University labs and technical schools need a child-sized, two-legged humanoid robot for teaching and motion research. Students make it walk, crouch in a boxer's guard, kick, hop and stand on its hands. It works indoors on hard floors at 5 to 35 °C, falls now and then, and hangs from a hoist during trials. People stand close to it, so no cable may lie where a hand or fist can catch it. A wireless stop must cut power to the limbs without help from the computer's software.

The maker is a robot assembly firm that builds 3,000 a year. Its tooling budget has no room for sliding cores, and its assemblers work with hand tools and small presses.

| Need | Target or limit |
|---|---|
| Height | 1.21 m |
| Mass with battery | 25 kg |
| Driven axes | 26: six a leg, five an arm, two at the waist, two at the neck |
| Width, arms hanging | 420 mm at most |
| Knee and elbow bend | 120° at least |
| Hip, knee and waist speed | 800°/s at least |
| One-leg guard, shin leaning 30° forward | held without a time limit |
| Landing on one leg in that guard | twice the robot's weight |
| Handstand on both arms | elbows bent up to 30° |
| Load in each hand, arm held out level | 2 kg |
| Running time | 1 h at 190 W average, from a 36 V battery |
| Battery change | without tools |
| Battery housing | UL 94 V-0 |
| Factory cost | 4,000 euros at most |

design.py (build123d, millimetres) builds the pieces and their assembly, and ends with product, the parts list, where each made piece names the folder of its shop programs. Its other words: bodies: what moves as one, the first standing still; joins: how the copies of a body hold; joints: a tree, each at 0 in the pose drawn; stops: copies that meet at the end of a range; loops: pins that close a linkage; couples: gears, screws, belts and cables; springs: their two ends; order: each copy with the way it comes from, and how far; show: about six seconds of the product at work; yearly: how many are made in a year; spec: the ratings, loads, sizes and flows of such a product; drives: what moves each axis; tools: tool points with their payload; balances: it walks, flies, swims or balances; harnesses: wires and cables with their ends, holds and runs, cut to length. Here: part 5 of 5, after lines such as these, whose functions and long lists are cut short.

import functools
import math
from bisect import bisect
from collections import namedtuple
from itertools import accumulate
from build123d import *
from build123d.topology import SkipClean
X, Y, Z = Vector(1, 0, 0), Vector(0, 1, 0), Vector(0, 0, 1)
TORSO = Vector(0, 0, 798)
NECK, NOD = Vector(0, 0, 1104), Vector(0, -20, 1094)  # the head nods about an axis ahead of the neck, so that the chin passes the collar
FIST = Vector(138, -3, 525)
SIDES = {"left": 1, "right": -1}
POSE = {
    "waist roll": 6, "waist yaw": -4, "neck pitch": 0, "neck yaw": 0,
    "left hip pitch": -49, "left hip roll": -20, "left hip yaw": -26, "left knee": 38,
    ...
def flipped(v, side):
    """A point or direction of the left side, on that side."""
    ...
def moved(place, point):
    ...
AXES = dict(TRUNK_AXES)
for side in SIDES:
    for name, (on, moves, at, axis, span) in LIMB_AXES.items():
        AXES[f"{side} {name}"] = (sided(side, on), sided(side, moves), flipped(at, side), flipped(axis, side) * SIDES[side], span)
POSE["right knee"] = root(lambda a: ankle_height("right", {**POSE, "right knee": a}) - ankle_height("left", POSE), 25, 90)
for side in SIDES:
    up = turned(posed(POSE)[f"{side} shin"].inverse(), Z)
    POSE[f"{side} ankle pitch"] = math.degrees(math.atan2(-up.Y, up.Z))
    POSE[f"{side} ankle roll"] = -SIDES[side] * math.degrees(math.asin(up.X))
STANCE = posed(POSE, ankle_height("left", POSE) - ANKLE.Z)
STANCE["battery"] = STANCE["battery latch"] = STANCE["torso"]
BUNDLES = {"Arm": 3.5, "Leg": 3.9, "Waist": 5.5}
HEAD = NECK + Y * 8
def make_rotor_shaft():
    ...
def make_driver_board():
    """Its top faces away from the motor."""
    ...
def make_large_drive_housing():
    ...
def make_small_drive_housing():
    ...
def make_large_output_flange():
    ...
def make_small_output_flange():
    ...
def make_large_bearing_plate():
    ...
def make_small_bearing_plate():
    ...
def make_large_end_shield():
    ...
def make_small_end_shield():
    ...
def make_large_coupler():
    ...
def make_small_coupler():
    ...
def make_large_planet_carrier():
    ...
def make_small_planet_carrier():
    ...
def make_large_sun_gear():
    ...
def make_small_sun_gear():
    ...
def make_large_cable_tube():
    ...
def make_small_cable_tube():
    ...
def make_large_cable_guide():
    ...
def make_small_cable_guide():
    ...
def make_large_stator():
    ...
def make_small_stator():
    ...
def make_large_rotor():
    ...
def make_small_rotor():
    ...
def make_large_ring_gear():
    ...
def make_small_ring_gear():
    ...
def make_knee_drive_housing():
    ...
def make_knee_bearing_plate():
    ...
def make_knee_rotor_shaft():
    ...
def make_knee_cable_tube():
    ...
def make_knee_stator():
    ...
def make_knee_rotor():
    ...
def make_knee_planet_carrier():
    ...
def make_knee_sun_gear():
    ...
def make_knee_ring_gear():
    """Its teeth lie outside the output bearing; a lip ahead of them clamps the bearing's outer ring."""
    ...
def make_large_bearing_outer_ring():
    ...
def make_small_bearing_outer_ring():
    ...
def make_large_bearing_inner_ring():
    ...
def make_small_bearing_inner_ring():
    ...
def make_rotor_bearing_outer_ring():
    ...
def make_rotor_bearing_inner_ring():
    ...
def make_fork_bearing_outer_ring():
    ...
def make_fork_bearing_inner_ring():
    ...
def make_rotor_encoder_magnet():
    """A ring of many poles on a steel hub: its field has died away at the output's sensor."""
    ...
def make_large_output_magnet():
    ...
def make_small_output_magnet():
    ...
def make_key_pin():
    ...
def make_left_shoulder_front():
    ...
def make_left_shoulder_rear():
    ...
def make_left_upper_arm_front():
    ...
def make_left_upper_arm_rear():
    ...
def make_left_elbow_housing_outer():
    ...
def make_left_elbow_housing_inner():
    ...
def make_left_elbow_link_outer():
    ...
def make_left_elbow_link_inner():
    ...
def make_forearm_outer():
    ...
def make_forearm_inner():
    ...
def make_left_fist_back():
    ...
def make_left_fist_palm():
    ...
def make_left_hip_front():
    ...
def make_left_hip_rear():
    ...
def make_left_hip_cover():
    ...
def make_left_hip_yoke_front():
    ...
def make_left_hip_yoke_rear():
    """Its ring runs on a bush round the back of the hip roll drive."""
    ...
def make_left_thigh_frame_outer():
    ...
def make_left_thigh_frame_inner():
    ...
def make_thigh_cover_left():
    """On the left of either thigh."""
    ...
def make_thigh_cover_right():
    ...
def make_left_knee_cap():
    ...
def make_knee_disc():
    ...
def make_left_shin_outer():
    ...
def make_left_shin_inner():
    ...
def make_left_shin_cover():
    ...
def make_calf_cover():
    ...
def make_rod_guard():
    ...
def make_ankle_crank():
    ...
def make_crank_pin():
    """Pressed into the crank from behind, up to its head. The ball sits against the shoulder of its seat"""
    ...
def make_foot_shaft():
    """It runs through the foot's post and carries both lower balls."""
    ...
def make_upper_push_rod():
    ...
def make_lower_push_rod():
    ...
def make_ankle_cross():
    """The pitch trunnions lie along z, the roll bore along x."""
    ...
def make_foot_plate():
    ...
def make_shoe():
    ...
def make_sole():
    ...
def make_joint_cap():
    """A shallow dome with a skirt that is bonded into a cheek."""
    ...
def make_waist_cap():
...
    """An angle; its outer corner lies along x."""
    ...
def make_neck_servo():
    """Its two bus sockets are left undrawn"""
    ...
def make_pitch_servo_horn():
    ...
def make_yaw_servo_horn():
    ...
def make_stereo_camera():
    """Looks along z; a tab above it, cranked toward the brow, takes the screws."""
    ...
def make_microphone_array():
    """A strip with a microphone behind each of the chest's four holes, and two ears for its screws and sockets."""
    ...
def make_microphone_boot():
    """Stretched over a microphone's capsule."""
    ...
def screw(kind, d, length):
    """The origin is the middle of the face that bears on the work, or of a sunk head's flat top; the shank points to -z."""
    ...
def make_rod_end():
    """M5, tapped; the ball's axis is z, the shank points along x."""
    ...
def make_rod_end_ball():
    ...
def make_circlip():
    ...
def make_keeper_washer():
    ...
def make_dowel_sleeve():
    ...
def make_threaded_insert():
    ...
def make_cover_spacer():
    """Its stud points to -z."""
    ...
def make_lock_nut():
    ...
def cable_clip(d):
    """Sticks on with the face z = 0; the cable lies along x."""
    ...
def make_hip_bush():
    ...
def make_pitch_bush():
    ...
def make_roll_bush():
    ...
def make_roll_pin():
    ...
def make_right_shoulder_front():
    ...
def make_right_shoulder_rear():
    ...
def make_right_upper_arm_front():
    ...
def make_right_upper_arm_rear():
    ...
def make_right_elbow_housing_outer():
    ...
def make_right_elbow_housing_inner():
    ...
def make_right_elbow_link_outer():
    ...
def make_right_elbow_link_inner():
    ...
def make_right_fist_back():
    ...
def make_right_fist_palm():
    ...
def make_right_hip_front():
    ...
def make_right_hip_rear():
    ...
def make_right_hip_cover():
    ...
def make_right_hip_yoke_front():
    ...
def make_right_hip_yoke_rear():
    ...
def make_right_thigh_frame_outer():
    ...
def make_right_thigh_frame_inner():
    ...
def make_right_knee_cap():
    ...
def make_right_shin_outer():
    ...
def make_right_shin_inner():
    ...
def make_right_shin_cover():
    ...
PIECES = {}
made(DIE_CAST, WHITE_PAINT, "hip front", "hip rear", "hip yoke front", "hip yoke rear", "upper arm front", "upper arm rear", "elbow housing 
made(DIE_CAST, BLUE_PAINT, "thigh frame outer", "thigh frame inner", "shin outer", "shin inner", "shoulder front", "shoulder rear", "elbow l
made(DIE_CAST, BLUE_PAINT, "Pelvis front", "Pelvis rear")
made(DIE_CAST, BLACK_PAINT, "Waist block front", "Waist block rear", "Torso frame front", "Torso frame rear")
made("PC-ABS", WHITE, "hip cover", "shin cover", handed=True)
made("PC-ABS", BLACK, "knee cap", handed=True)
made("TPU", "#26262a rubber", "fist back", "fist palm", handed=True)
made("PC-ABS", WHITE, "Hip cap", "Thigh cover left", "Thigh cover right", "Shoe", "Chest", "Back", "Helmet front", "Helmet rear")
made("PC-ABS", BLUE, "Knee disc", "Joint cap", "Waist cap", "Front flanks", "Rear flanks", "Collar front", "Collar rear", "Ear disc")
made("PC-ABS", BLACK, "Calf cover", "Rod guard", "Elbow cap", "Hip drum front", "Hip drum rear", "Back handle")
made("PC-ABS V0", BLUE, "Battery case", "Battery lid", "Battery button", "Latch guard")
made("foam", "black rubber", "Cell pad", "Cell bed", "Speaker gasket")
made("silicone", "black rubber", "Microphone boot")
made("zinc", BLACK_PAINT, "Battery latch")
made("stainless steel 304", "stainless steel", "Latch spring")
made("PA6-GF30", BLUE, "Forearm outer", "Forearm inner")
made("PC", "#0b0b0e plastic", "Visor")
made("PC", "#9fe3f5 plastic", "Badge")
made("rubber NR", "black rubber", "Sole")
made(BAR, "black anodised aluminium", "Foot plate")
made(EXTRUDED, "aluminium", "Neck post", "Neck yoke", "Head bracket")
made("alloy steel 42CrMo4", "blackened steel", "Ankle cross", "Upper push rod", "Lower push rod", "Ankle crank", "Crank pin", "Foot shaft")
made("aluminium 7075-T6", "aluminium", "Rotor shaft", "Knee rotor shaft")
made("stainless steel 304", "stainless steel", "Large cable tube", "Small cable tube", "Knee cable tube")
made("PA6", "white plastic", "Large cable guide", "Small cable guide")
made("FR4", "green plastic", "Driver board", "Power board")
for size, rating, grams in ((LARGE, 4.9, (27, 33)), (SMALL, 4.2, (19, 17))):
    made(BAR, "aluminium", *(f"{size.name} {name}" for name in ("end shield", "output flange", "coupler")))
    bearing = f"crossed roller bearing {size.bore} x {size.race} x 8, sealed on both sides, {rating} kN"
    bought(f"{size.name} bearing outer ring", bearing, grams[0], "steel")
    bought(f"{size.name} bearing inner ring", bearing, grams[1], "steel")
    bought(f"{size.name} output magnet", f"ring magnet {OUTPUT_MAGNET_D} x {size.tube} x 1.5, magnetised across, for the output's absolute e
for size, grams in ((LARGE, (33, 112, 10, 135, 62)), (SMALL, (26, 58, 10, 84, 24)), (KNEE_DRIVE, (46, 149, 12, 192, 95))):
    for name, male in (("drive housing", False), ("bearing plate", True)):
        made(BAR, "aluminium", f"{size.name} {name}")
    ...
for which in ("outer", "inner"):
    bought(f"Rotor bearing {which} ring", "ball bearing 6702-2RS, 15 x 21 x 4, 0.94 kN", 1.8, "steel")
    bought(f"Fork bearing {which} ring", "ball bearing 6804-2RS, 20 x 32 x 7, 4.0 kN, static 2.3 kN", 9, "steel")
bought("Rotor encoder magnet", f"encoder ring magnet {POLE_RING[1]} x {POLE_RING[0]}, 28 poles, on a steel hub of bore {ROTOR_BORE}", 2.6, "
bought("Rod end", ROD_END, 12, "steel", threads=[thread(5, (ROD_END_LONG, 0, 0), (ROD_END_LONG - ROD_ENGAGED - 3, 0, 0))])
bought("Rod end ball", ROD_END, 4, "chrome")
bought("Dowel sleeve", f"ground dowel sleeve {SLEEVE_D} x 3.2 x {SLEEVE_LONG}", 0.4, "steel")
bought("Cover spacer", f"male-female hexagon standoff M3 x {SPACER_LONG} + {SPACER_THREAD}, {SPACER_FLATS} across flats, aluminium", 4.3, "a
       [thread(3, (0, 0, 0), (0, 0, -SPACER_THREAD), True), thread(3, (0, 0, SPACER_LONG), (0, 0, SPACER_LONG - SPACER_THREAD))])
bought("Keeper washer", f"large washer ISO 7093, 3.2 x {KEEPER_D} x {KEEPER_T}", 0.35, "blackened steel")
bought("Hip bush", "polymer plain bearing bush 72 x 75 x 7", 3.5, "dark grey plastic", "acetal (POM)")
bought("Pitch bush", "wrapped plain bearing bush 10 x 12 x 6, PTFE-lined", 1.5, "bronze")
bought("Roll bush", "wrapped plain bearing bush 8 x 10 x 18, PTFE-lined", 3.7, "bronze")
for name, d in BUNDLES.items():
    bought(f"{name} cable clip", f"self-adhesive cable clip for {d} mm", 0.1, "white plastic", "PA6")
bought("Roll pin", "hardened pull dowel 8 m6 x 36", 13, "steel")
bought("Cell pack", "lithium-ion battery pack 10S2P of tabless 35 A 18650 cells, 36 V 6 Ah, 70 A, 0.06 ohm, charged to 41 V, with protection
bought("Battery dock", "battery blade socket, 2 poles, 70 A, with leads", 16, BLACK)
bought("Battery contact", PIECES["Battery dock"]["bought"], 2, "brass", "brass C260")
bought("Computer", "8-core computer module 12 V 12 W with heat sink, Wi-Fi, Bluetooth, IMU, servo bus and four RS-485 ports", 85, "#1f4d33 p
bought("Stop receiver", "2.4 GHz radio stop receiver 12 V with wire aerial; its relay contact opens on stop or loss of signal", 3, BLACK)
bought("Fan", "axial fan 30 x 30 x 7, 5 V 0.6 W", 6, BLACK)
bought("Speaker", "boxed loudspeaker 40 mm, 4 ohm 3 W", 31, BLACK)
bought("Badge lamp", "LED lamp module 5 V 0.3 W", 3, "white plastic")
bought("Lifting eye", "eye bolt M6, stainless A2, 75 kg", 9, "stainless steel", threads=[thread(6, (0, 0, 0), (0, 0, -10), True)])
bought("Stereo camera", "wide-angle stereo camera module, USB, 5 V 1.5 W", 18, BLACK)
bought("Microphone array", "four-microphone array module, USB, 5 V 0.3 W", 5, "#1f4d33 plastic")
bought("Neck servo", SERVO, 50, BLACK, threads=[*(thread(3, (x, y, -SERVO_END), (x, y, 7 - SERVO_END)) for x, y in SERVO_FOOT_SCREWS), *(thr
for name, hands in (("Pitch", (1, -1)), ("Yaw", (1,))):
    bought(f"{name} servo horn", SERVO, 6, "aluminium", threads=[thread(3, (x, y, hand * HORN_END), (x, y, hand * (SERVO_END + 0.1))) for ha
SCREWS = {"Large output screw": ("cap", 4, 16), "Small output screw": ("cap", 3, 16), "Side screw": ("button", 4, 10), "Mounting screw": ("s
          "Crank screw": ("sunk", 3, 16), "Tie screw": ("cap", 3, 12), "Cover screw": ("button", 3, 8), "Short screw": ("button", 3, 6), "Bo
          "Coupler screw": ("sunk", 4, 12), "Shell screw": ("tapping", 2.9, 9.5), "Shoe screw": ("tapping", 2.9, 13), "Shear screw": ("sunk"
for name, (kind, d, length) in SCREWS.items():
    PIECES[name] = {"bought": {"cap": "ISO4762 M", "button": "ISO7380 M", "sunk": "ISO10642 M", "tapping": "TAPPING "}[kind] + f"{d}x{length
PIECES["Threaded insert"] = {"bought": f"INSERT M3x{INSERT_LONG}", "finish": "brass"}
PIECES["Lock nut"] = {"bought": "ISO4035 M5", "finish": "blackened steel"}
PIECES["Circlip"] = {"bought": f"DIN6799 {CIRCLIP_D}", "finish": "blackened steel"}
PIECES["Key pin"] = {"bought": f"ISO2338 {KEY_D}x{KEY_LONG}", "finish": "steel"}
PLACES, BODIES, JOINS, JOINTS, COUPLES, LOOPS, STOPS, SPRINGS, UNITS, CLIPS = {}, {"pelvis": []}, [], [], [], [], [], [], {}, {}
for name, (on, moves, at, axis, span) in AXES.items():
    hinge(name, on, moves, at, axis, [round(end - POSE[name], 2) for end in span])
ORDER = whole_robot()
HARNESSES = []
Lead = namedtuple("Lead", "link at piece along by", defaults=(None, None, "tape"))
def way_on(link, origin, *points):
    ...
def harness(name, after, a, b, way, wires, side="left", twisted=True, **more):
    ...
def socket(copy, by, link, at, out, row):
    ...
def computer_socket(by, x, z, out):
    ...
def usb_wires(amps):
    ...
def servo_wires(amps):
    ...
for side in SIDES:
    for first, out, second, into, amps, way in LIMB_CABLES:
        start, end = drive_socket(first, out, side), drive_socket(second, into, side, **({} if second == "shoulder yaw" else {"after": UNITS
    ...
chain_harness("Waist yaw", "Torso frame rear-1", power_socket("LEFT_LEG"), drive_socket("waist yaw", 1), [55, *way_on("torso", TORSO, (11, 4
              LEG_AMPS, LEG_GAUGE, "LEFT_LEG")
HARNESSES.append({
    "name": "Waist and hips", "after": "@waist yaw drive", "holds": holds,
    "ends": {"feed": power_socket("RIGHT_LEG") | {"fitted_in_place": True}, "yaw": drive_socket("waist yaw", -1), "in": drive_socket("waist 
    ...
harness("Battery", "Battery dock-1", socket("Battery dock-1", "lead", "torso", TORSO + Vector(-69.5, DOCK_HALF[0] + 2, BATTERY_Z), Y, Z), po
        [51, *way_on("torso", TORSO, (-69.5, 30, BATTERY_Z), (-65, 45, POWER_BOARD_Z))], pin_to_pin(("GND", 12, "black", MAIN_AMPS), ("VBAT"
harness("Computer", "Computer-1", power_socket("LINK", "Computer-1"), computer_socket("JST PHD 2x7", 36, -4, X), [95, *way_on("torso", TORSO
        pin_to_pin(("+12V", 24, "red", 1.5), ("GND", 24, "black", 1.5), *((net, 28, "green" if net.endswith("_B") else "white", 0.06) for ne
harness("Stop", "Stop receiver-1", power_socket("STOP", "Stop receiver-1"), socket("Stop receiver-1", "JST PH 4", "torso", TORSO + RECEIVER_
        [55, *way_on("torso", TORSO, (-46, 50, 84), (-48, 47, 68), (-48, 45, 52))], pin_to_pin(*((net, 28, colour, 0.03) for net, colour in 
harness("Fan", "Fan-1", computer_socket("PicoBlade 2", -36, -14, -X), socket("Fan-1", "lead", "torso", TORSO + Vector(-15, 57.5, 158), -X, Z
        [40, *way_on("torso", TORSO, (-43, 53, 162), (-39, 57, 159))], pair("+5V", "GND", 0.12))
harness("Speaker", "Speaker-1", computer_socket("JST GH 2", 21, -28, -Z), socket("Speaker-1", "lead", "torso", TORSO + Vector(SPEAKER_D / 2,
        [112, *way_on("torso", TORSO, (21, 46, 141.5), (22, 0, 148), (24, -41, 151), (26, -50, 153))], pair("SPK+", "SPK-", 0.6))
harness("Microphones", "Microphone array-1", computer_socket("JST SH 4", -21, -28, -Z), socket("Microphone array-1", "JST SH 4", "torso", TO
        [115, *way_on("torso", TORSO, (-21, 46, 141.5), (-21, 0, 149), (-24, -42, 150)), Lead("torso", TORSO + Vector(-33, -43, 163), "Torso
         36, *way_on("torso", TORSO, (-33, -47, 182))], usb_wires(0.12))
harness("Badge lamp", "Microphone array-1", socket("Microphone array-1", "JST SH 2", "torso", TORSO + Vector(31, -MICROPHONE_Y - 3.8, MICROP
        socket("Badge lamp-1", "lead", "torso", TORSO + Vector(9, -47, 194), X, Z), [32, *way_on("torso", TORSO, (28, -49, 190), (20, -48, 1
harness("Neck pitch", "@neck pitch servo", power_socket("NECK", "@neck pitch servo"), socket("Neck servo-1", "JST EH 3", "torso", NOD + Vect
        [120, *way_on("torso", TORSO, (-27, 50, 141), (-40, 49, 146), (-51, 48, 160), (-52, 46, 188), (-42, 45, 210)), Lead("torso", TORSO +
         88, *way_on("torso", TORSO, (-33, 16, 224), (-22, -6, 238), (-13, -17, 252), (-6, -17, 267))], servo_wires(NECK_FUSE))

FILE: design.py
harness("Neck yaw", "@neck yoke", socket("Neck servo-1", "JST EH 3", "torso", NOD + Vector(-6, SERVO_LONG[1], 3), Y, X),
        socket("Neck servo-2", "JST EH 3", "neck", NECK + Vector(-SERVO_HALF, -22, 48), -X, Z),
        [125, *way_on("torso", NECK, (-9, 28, -7), (-20, 27, -6), (-27, 10, -5)), *way_on("neck", NECK, (-28, -13, 1), (-29, -21, 20), (-29, -22, 42))], servo_wires(NECK_FUSE / 2))
harness("Camera", "@neck pitch servo", computer_socket("JST GH 4", -36, 4, -X), socket("Stereo camera-1", "JST GH 4", "head", HEAD + Vector(0, CAMERA_Y + 4.5, CAMERA_Z - 6), -Z, X),
        [72, *way_on("torso", TORSO, (-44, 47, 187), (-42, 44, 205), (-39, 37, 218)), Lead("torso", TORSO + Vector(-38, 17, 217), "Torso frame rear-1", -Y),
         115, *way_on("torso", TORSO, (-30, -8, 224), (-8, -21, 236), (5, -18, 258), (5, -13, 274), (4, -16, 281)), Lead("torso", NOD + Vector(3, -5, -SERVO_HALF - 1.1), "Neck servo-1", -Y, "tie"),
         108, *way_on("head", NECK, (7, -40, -24), (20, -53, -21), (19, -60, -8), (3, -50, -3))], usb_wires(0.4))


def rated_drives():
    drives = []
    for name in AXES:
        if "neck" in name:
            drives.append({"joint": name, "by": [f"Neck servo-{1 + ('yaw' in name)}", f"{name[5:].title()} servo horn-1"], "rated": 1, "peak": 3, "speed": 280, "brake": False})
        elif "ankle" in name:  # both motors drive both axes, and with the toes fully lifted roll has a fifth less; one motor and one rating an axis
            side, pitch = name.split()[0], "pitch" in name
            drives.append({"joint": name, "by": UNITS[f"{side} {'upper' if pitch else 'lower'} ankle"]["motor"], "with": f"{side} ankle {'roll' if pitch else 'pitch'}",
                           "rated": 17, "peak": 50, "speed": 1720, "brake": False})
        else:
            size = UNITS[name]["size"]
            drives.append({"joint": name, "by": UNITS[name]["motor"], "rated": size.rated, "peak": size.peak, "speed": size.speed, "brake": False})
    return drives


def to_pose(seconds, **angles):
    goal = {name.replace("_", " "): angle for name, angle in angles.items()}
    return {"move": {name: round(goal.get(name, POSE[name]) - POSE[name], 1) for name in AXES}, "seconds": seconds}


SHOW = [
    to_pose(0.7, waist_yaw=-28, neck_yaw=22, left_shoulder_pitch=-88, left_shoulder_roll=32, left_shoulder_yaw=-10, left_elbow=-8, left_forearm_roll=-85),  # jab
    to_pose(0.6),
    to_pose(0.8, waist_yaw=35, waist_roll=12, neck_yaw=-32, right_shoulder_pitch=-92, right_shoulder_roll=38, right_shoulder_yaw=-25, right_elbow=-5, right_forearm_roll=-85, left_elbow=-120, left_shoulder_yaw=0),
    to_pose(0.7, waist_roll=-12, neck_pitch=10),
    to_pose(0.8, left_hip_pitch=-95, left_hip_roll=-18, left_hip_yaw=-32, left_knee=115, left_ankle_pitch=25, left_ankle_roll=0),
    to_pose(0.5, left_hip_pitch=-95, left_hip_roll=-18, left_hip_yaw=-32, left_knee=8, left_ankle_pitch=-25, left_ankle_roll=5),
    to_pose(0.8),
    to_pose(1.0, left_shoulder_pitch=-160, right_shoulder_pitch=-160, left_shoulder_roll=55, right_shoulder_roll=55, left_elbow=-30, right_elbow=-30, neck_pitch=-12),
    to_pose(0.9),
]


def copies(name, piece):
    solids = Compound(piece.solids())
    return [place * solids for place in PLACES[name]]


if __name__ == "__main__":
    assembly = Compound(children=[
        *copies("Pelvis rear", make_pelvis_rear()),  # Pelvis rear
        *copies("Waist cable clip", cable_clip(BUNDLES["Waist"])),  # Waist cable clip
        *copies("Leg cable clip", cable_clip(BUNDLES["Leg"])),  # Leg cable clip
        *copies("Arm cable clip", cable_clip(BUNDLES["Arm"])),  # Arm cable clip
        *copies("Waist block rear", make_waist_block_rear()),  # Waist block rear
        *copies("Large drive housing", make_large_drive_housing()),  # Large drive housing
        *copies("Large bearing outer ring", make_large_bearing_outer_ring()),  # Large bearing outer ring
        *copies("Large bearing inner ring", make_large_bearing_inner_ring()),  # Large bearing inner ring
        *copies("Large ring gear", make_large_ring_gear()),  # Large ring gear
        *copies("Large planet carrier", make_large_planet_carrier()),  # Large planet carrier
        *copies("Large sun gear", make_large_sun_gear()),  # Large sun gear
        *copies("Large output flange", make_large_output_flange()),  # Large output flange
        *copies("Large bearing plate", make_large_bearing_plate()),  # Large bearing plate
        *copies("Rotor bearing outer ring", make_rotor_bearing_outer_ring()),  # Rotor bearing outer ring
        *copies("Rotor bearing inner ring", make_rotor_bearing_inner_ring()),  # Rotor bearing inner ring
        *copies("Rotor shaft", make_rotor_shaft()),  # Rotor shaft
        *copies("Large stator", make_large_stator()),  # Large stator
        *copies("Large rotor", make_large_rotor()),  # Large rotor
        *copies("Large end shield", make_large_end_shield()),  # Large end shield
        *copies("Large cable tube", make_large_cable_tube()),  # Large cable tube
        *copies("Large cable guide", make_large_cable_guide()),  # Large cable guide
        *copies("Small cable tube", make_small_cable_tube()),  # Small cable tube
        *copies("Small cable guide", make_small_cable_guide()),  # Small cable guide
        *copies("Key pin", make_key_pin()),  # Key pin
        *copies("Rotor encoder magnet", make_rotor_encoder_magnet()),  # Rotor encoder magnet
        *copies("Large output magnet", make_large_output_magnet()),  # Large output magnet
        *copies("Small output magnet", make_small_output_magnet()),  # Small output magnet
        *copies("Driver board", make_driver_board()),  # Driver board
        *copies("Board screw", screw(*SCREWS["Board screw"])),  # Board screw
        *copies("Mounting screw", screw(*SCREWS["Mounting screw"])),  # Mounting screw
        *copies("Large coupler", make_large_coupler()),  # Large coupler
        *copies("Large output screw", screw(*SCREWS["Large output screw"])),  # Large output screw
        *copies("Shear screw", screw(*SCREWS["Shear screw"])),  # Shear screw
        *copies("Waist block front", make_waist_block_front()),  # Waist block front
        *copies("Tie screw", screw(*SCREWS["Tie screw"])),  # Tie screw
        *copies("Fork bearing outer ring", make_fork_bearing_outer_ring()),  # Fork bearing outer ring
        *copies("Fork bearing inner ring", make_fork_bearing_inner_ring()),  # Fork bearing inner ring
        *copies("Upper push rod", make_upper_push_rod()),  # Upper push rod
        *copies("Lock nut", make_lock_nut()),  # Lock nut
        *copies("Rod end", make_rod_end()),  # Rod end
        *copies("Rod end ball", make_rod_end_ball()),  # Rod end ball
        *copies("Lower push rod", make_lower_push_rod()),  # Lower push rod
        *copies("Hip drum front", make_hip_drum_front()),  # Hip drum front
        *copies("Hip drum rear", make_hip_drum_rear()),  # Hip drum rear
        *copies("Dowel sleeve", make_dowel_sleeve()),  # Dowel sleeve
        *copies("Left hip front", make_left_hip_front()),  # Left hip front
        *copies("Left hip rear", make_left_hip_rear()),  # Left hip rear
        *copies("Left hip yoke front", make_left_hip_yoke_front()),  # Left hip yoke front
        *copies("Left hip yoke rear", make_left_hip_yoke_rear()),  # Left hip yoke rear
        *copies("Hip bush", make_hip_bush()),  # Hip bush
        *copies("Left hip cover", make_left_hip_cover()),  # Left hip cover
        *copies("Cover screw", screw(*SCREWS["Cover screw"])),  # Cover screw
        *copies("Hip cap", make_hip_cap()),  # Hip cap
        *copies("Left thigh frame outer", make_left_thigh_frame_outer()),  # Left thigh frame outer
        *copies("Side screw", screw(*SCREWS["Side screw"])),  # Side screw
        *copies("Knee drive housing", make_knee_drive_housing()),  # Knee drive housing
        *copies("Knee ring gear", make_knee_ring_gear()),  # Knee ring gear
        *copies("Knee planet carrier", make_knee_planet_carrier()),  # Knee planet carrier
        *copies("Knee sun gear", make_knee_sun_gear()),  # Knee sun gear
        *copies("Knee bearing plate", make_knee_bearing_plate()),  # Knee bearing plate
        *copies("Knee rotor shaft", make_knee_rotor_shaft()),  # Knee rotor shaft
        *copies("Knee stator", make_knee_stator()),  # Knee stator
        *copies("Knee rotor", make_knee_rotor()),  # Knee rotor
        *copies("Knee cable tube", make_knee_cable_tube()),  # Knee cable tube
        *copies("Left thigh frame inner", make_left_thigh_frame_inner()),  # Left thigh frame inner
        *copies("Thigh cover left", make_thigh_cover_left()),  # Thigh cover left
        *copies("Thigh cover right", make_thigh_cover_right()),  # Thigh cover right
        *copies("Left knee cap", make_left_knee_cap()),  # Left knee cap
        *copies("Left shin outer", make_left_shin_outer()),  # Left shin outer
        *copies("Pitch bush", make_pitch_bush()),  # Pitch bush
        *copies("Small drive housing", make_small_drive_housing()),  # Small drive housing
        *copies("Small bearing outer ring", make_small_bearing_outer_ring()),  # Small bearing outer ring
        *copies("Small bearing inner ring", make_small_bearing_inner_ring()),  # Small bearing inner ring
        *copies("Small ring gear", make_small_ring_gear()),  # Small ring gear
        *copies("Small planet carrier", make_small_planet_carrier()),  # Small planet carrier
        *copies("Small sun gear", make_small_sun_gear()),  # Small sun gear
        *copies("Small output flange", make_small_output_flange()),  # Small output flange
        *copies("Small bearing plate", make_small_bearing_plate()),  # Small bearing plate
        *copies("Small stator", make_small_stator()),  # Small stator
        *copies("Small rotor", make_small_rotor()),  # Small rotor
        *copies("Small end shield", make_small_end_shield()),  # Small end shield
        *copies("Ankle crank", make_ankle_crank()),  # Ankle crank
        *copies("Crank screw", screw(*SCREWS["Crank screw"])),  # Crank screw
        *copies("Foot plate", make_foot_plate()),  # Foot plate
        *copies("Ankle cross", make_ankle_cross()),  # Ankle cross
        *copies("Roll bush", make_roll_bush()),  # Roll bush
        *copies("Roll pin", make_roll_pin()),  # Roll pin
        *copies("Shoe", make_shoe()),  # Shoe
        *copies("Shoe screw", screw(*SCREWS["Shoe screw"])),  # Shoe screw
        *copies("Sole", make_sole()),  # Sole
        *copies("Left shin inner", make_left_shin_inner()),  # Left shin inner
        *copies("Crank pin", make_crank_pin()),  # Crank pin
        *copies("Foot shaft", make_foot_shaft()),  # Foot shaft
        *copies("Circlip", make_circlip()),  # Circlip
        *copies("Keeper washer", make_keeper_washer()),  # Keeper washer
        *copies("Coupler screw", screw(*SCREWS["Coupler screw"])),  # Coupler screw
        *copies("Left shin cover", make_left_shin_cover()),  # Left shin cover
        *copies("Rod guard", make_rod_guard()),  # Rod guard
        *copies("Calf cover", make_calf_cover()),  # Calf cover
        *copies("Knee disc", make_knee_disc()),  # Knee disc
        *copies("Disc screw", screw(*SCREWS["Disc screw"])),  # Disc screw
        *copies("Right hip front", make_right_hip_front()),  # Right hip front
        *copies("Right hip rear", make_right_hip_rear()),  # Right hip rear
        *copies("Right hip yoke front", make_right_hip_yoke_front()),  # Right hip yoke front
        *copies("Right hip yoke rear", make_right_hip_yoke_rear()),  # Right hip yoke rear
        *copies("Right hip cover", make_right_hip_cover()),  # Right hip cover
        *copies("Right thigh frame outer", make_right_thigh_frame_outer()),  # Right thigh frame outer
        *copies("Right thigh frame inner", make_right_thigh_frame_inner()),  # Right thigh frame inner
        *copies("Right knee cap", make_right_knee_cap()),  # Right knee cap
        *copies("Right shin outer", make_right_shin_outer()),  # Right shin outer
        *copies("Right shin inner", make_right_shin_inner()),  # Right shin inner
        *copies("Right shin cover", make_right_shin_cover()),  # Right shin cover
        *copies("Pelvis front", make_pelvis_front()),  # Pelvis front
        *copies("Waist cap", make_waist_cap()),  # Waist cap
        *copies("Torso frame rear", make_torso_frame_rear()),  # Torso frame rear
        *copies("Battery lid", make_battery_lid()),  # Battery lid
        *copies("Latch spring", make_latch_spring()),  # Latch spring
        *copies("Battery latch", make_battery_latch()),  # Battery latch
        *copies("Latch guard", make_latch_guard()),  # Latch guard
        *copies("Battery case", make_battery_case()),  # Battery case
        *copies("Cell pack", make_cell_pack()),  # Cell pack
        *copies("Cell pad", make_cell_pad()),  # Cell pad
        *copies("Cell bed", make_cell_bed()),  # Cell bed
        *copies("Battery button", make_battery_button()),  # Battery button
        *copies("Battery dock", make_battery_dock()),  # Battery dock
        *copies("Battery contact", make_battery_contact()),  # Battery contact
        *copies("Left shoulder front", make_left_shoulder_front()),  # Left shoulder front
        *copies("Left shoulder rear", make_left_shoulder_rear()),  # Left shoulder rear
        *copies("Left upper arm front", make_left_upper_arm_front()),  # Left upper arm front
        *copies("Small coupler", make_small_coupler()),  # Small coupler
        *copies("Small output screw", screw(*SCREWS["Small output screw"])),  # Small output screw
        *copies("Left upper arm rear", make_left_upper_arm_rear()),  # Left upper arm rear
        *copies("Joint cap", make_joint_cap()),  # Joint cap
        *copies("Left elbow housing outer", make_left_elbow_housing_outer()),  # Left elbow housing outer
        *copies("Left elbow housing inner", make_left_elbow_housing_inner()),  # Left elbow housing inner
        *copies("Elbow cap", make_elbow_cap()),  # Elbow cap
        *copies("Left elbow link outer", make_left_elbow_link_outer()),  # Left elbow link outer
        *copies("Left elbow link inner", make_left_elbow_link_inner()),  # Left elbow link inner
        *copies("Left fist back", make_left_fist_back()),  # Left fist back
        *copies("Left fist palm", make_left_fist_palm()),  # Left fist palm
        *copies("Shell screw", screw(*SCREWS["Shell screw"])),  # Shell screw
        *copies("Forearm outer", make_forearm_outer()),  # Forearm outer
        *copies("Forearm inner", make_forearm_inner()),  # Forearm inner

        *copies("Right shoulder front", make_right_shoulder_front()),  # Right shoulder front
        *copies("Right shoulder rear", make_right_shoulder_rear()),  # Right shoulder rear
        *copies("Right upper arm front", make_right_upper_arm_front()),  # Right upper arm front
        *copies("Right upper arm rear", make_right_upper_arm_rear()),  # Right upper arm rear
        *copies("Right elbow housing outer", make_right_elbow_housing_outer()),  # Right elbow housing outer
        *copies("Right elbow housing inner", make_right_elbow_housing_inner()),  # Right elbow housing inner
        *copies("Right elbow link outer", make_right_elbow_link_outer()),  # Right elbow link outer
        *copies("Right elbow link inner", make_right_elbow_link_inner()),  # Right elbow link inner
        *copies("Right fist back", make_right_fist_back()),  # Right fist back
        *copies("Right fist palm", make_right_fist_palm()),  # Right fist palm
        *copies("Torso frame front", make_torso_frame_front()),  # Torso frame front
        *copies("Lifting eye", make_lifting_eye()),  # Lifting eye
        *copies("Power board", make_power_board()),  # Power board
        *copies("Computer", make_computer()),  # Computer
        *copies("Speaker", make_speaker()),  # Speaker
        *copies("Badge lamp", make_badge_lamp()),  # Badge lamp
        *copies("Microphone array", make_microphone_array()),  # Microphone array
        *copies("Microphone boot", make_microphone_boot()),  # Microphone boot
        *copies("Speaker gasket", make_speaker_gasket()),  # Speaker gasket
        *copies("Threaded insert", make_threaded_insert()),  # Threaded insert
        *copies("Cover spacer", make_cover_spacer()),  # Cover spacer
        *copies("Stop receiver", make_stop_receiver()),  # Stop receiver
        *copies("Fan", make_fan()),  # Fan
        *copies("Neck post", make_neck_post()),  # Neck post
        *copies("Neck servo", make_neck_servo()),  # Neck servo
        *copies("Pitch servo horn", make_pitch_servo_horn()),  # Pitch servo horn
        *copies("Back", make_back()),  # Back
        *copies("Collar rear", make_collar_rear()),  # Collar rear
        *copies("Back handle", make_back_handle()),  # Back handle
        *copies("Rear flanks", make_rear_flanks()),  # Rear flanks
        *copies("Chest", make_chest()),  # Chest
        *copies("Badge", make_badge()),  # Badge
        *copies("Collar front", make_collar_front()),  # Collar front
        *copies("Front flanks", make_front_flanks()),  # Front flanks
        *copies("Neck yoke", make_neck_yoke()),  # Neck yoke
        *copies("Yaw servo horn", make_yaw_servo_horn()),  # Yaw servo horn
        *copies("Short screw", screw(*SCREWS["Short screw"])),  # Short screw
        *copies("Head bracket", make_head_bracket()),  # Head bracket
        *copies("Helmet rear", make_helmet_rear()),  # Helmet rear
        *copies("Helmet front", make_helmet_front()),  # Helmet front
        *copies("Visor", make_visor()),  # Visor
        *copies("Stereo camera", make_stereo_camera()),  # Stereo camera
        *copies("Ear disc", make_ear_disc()),  # Ear disc
    ])

product = {
    "name": "Bipedal humanoid robot, 1.21 m, 26 axes",
    "yearly": 3000,
    "pieces": PIECES,
    "bodies": BODIES,
    "joins": JOINS,
    "joints": JOINTS,
    "stops": STOPS,
    "springs": SPRINGS,
    "loops": LOOPS,
    "couples": COUPLES,
    "drives": rated_drives(),
    "tools": [{"on": f"{side.title()} fist back-1", "at": moved(STANCE[f"{side} forearm"], flipped(FIST, side)), "payload_kg": 2} for side in SIDES],
    "balances": True,
    "harnesses": HARNESSES,
    "order": ORDER,
    "show": SHOW,
    "spec": {"grams": 25000, "volts": 36, "watts": 190, "run_hours": 1},
}
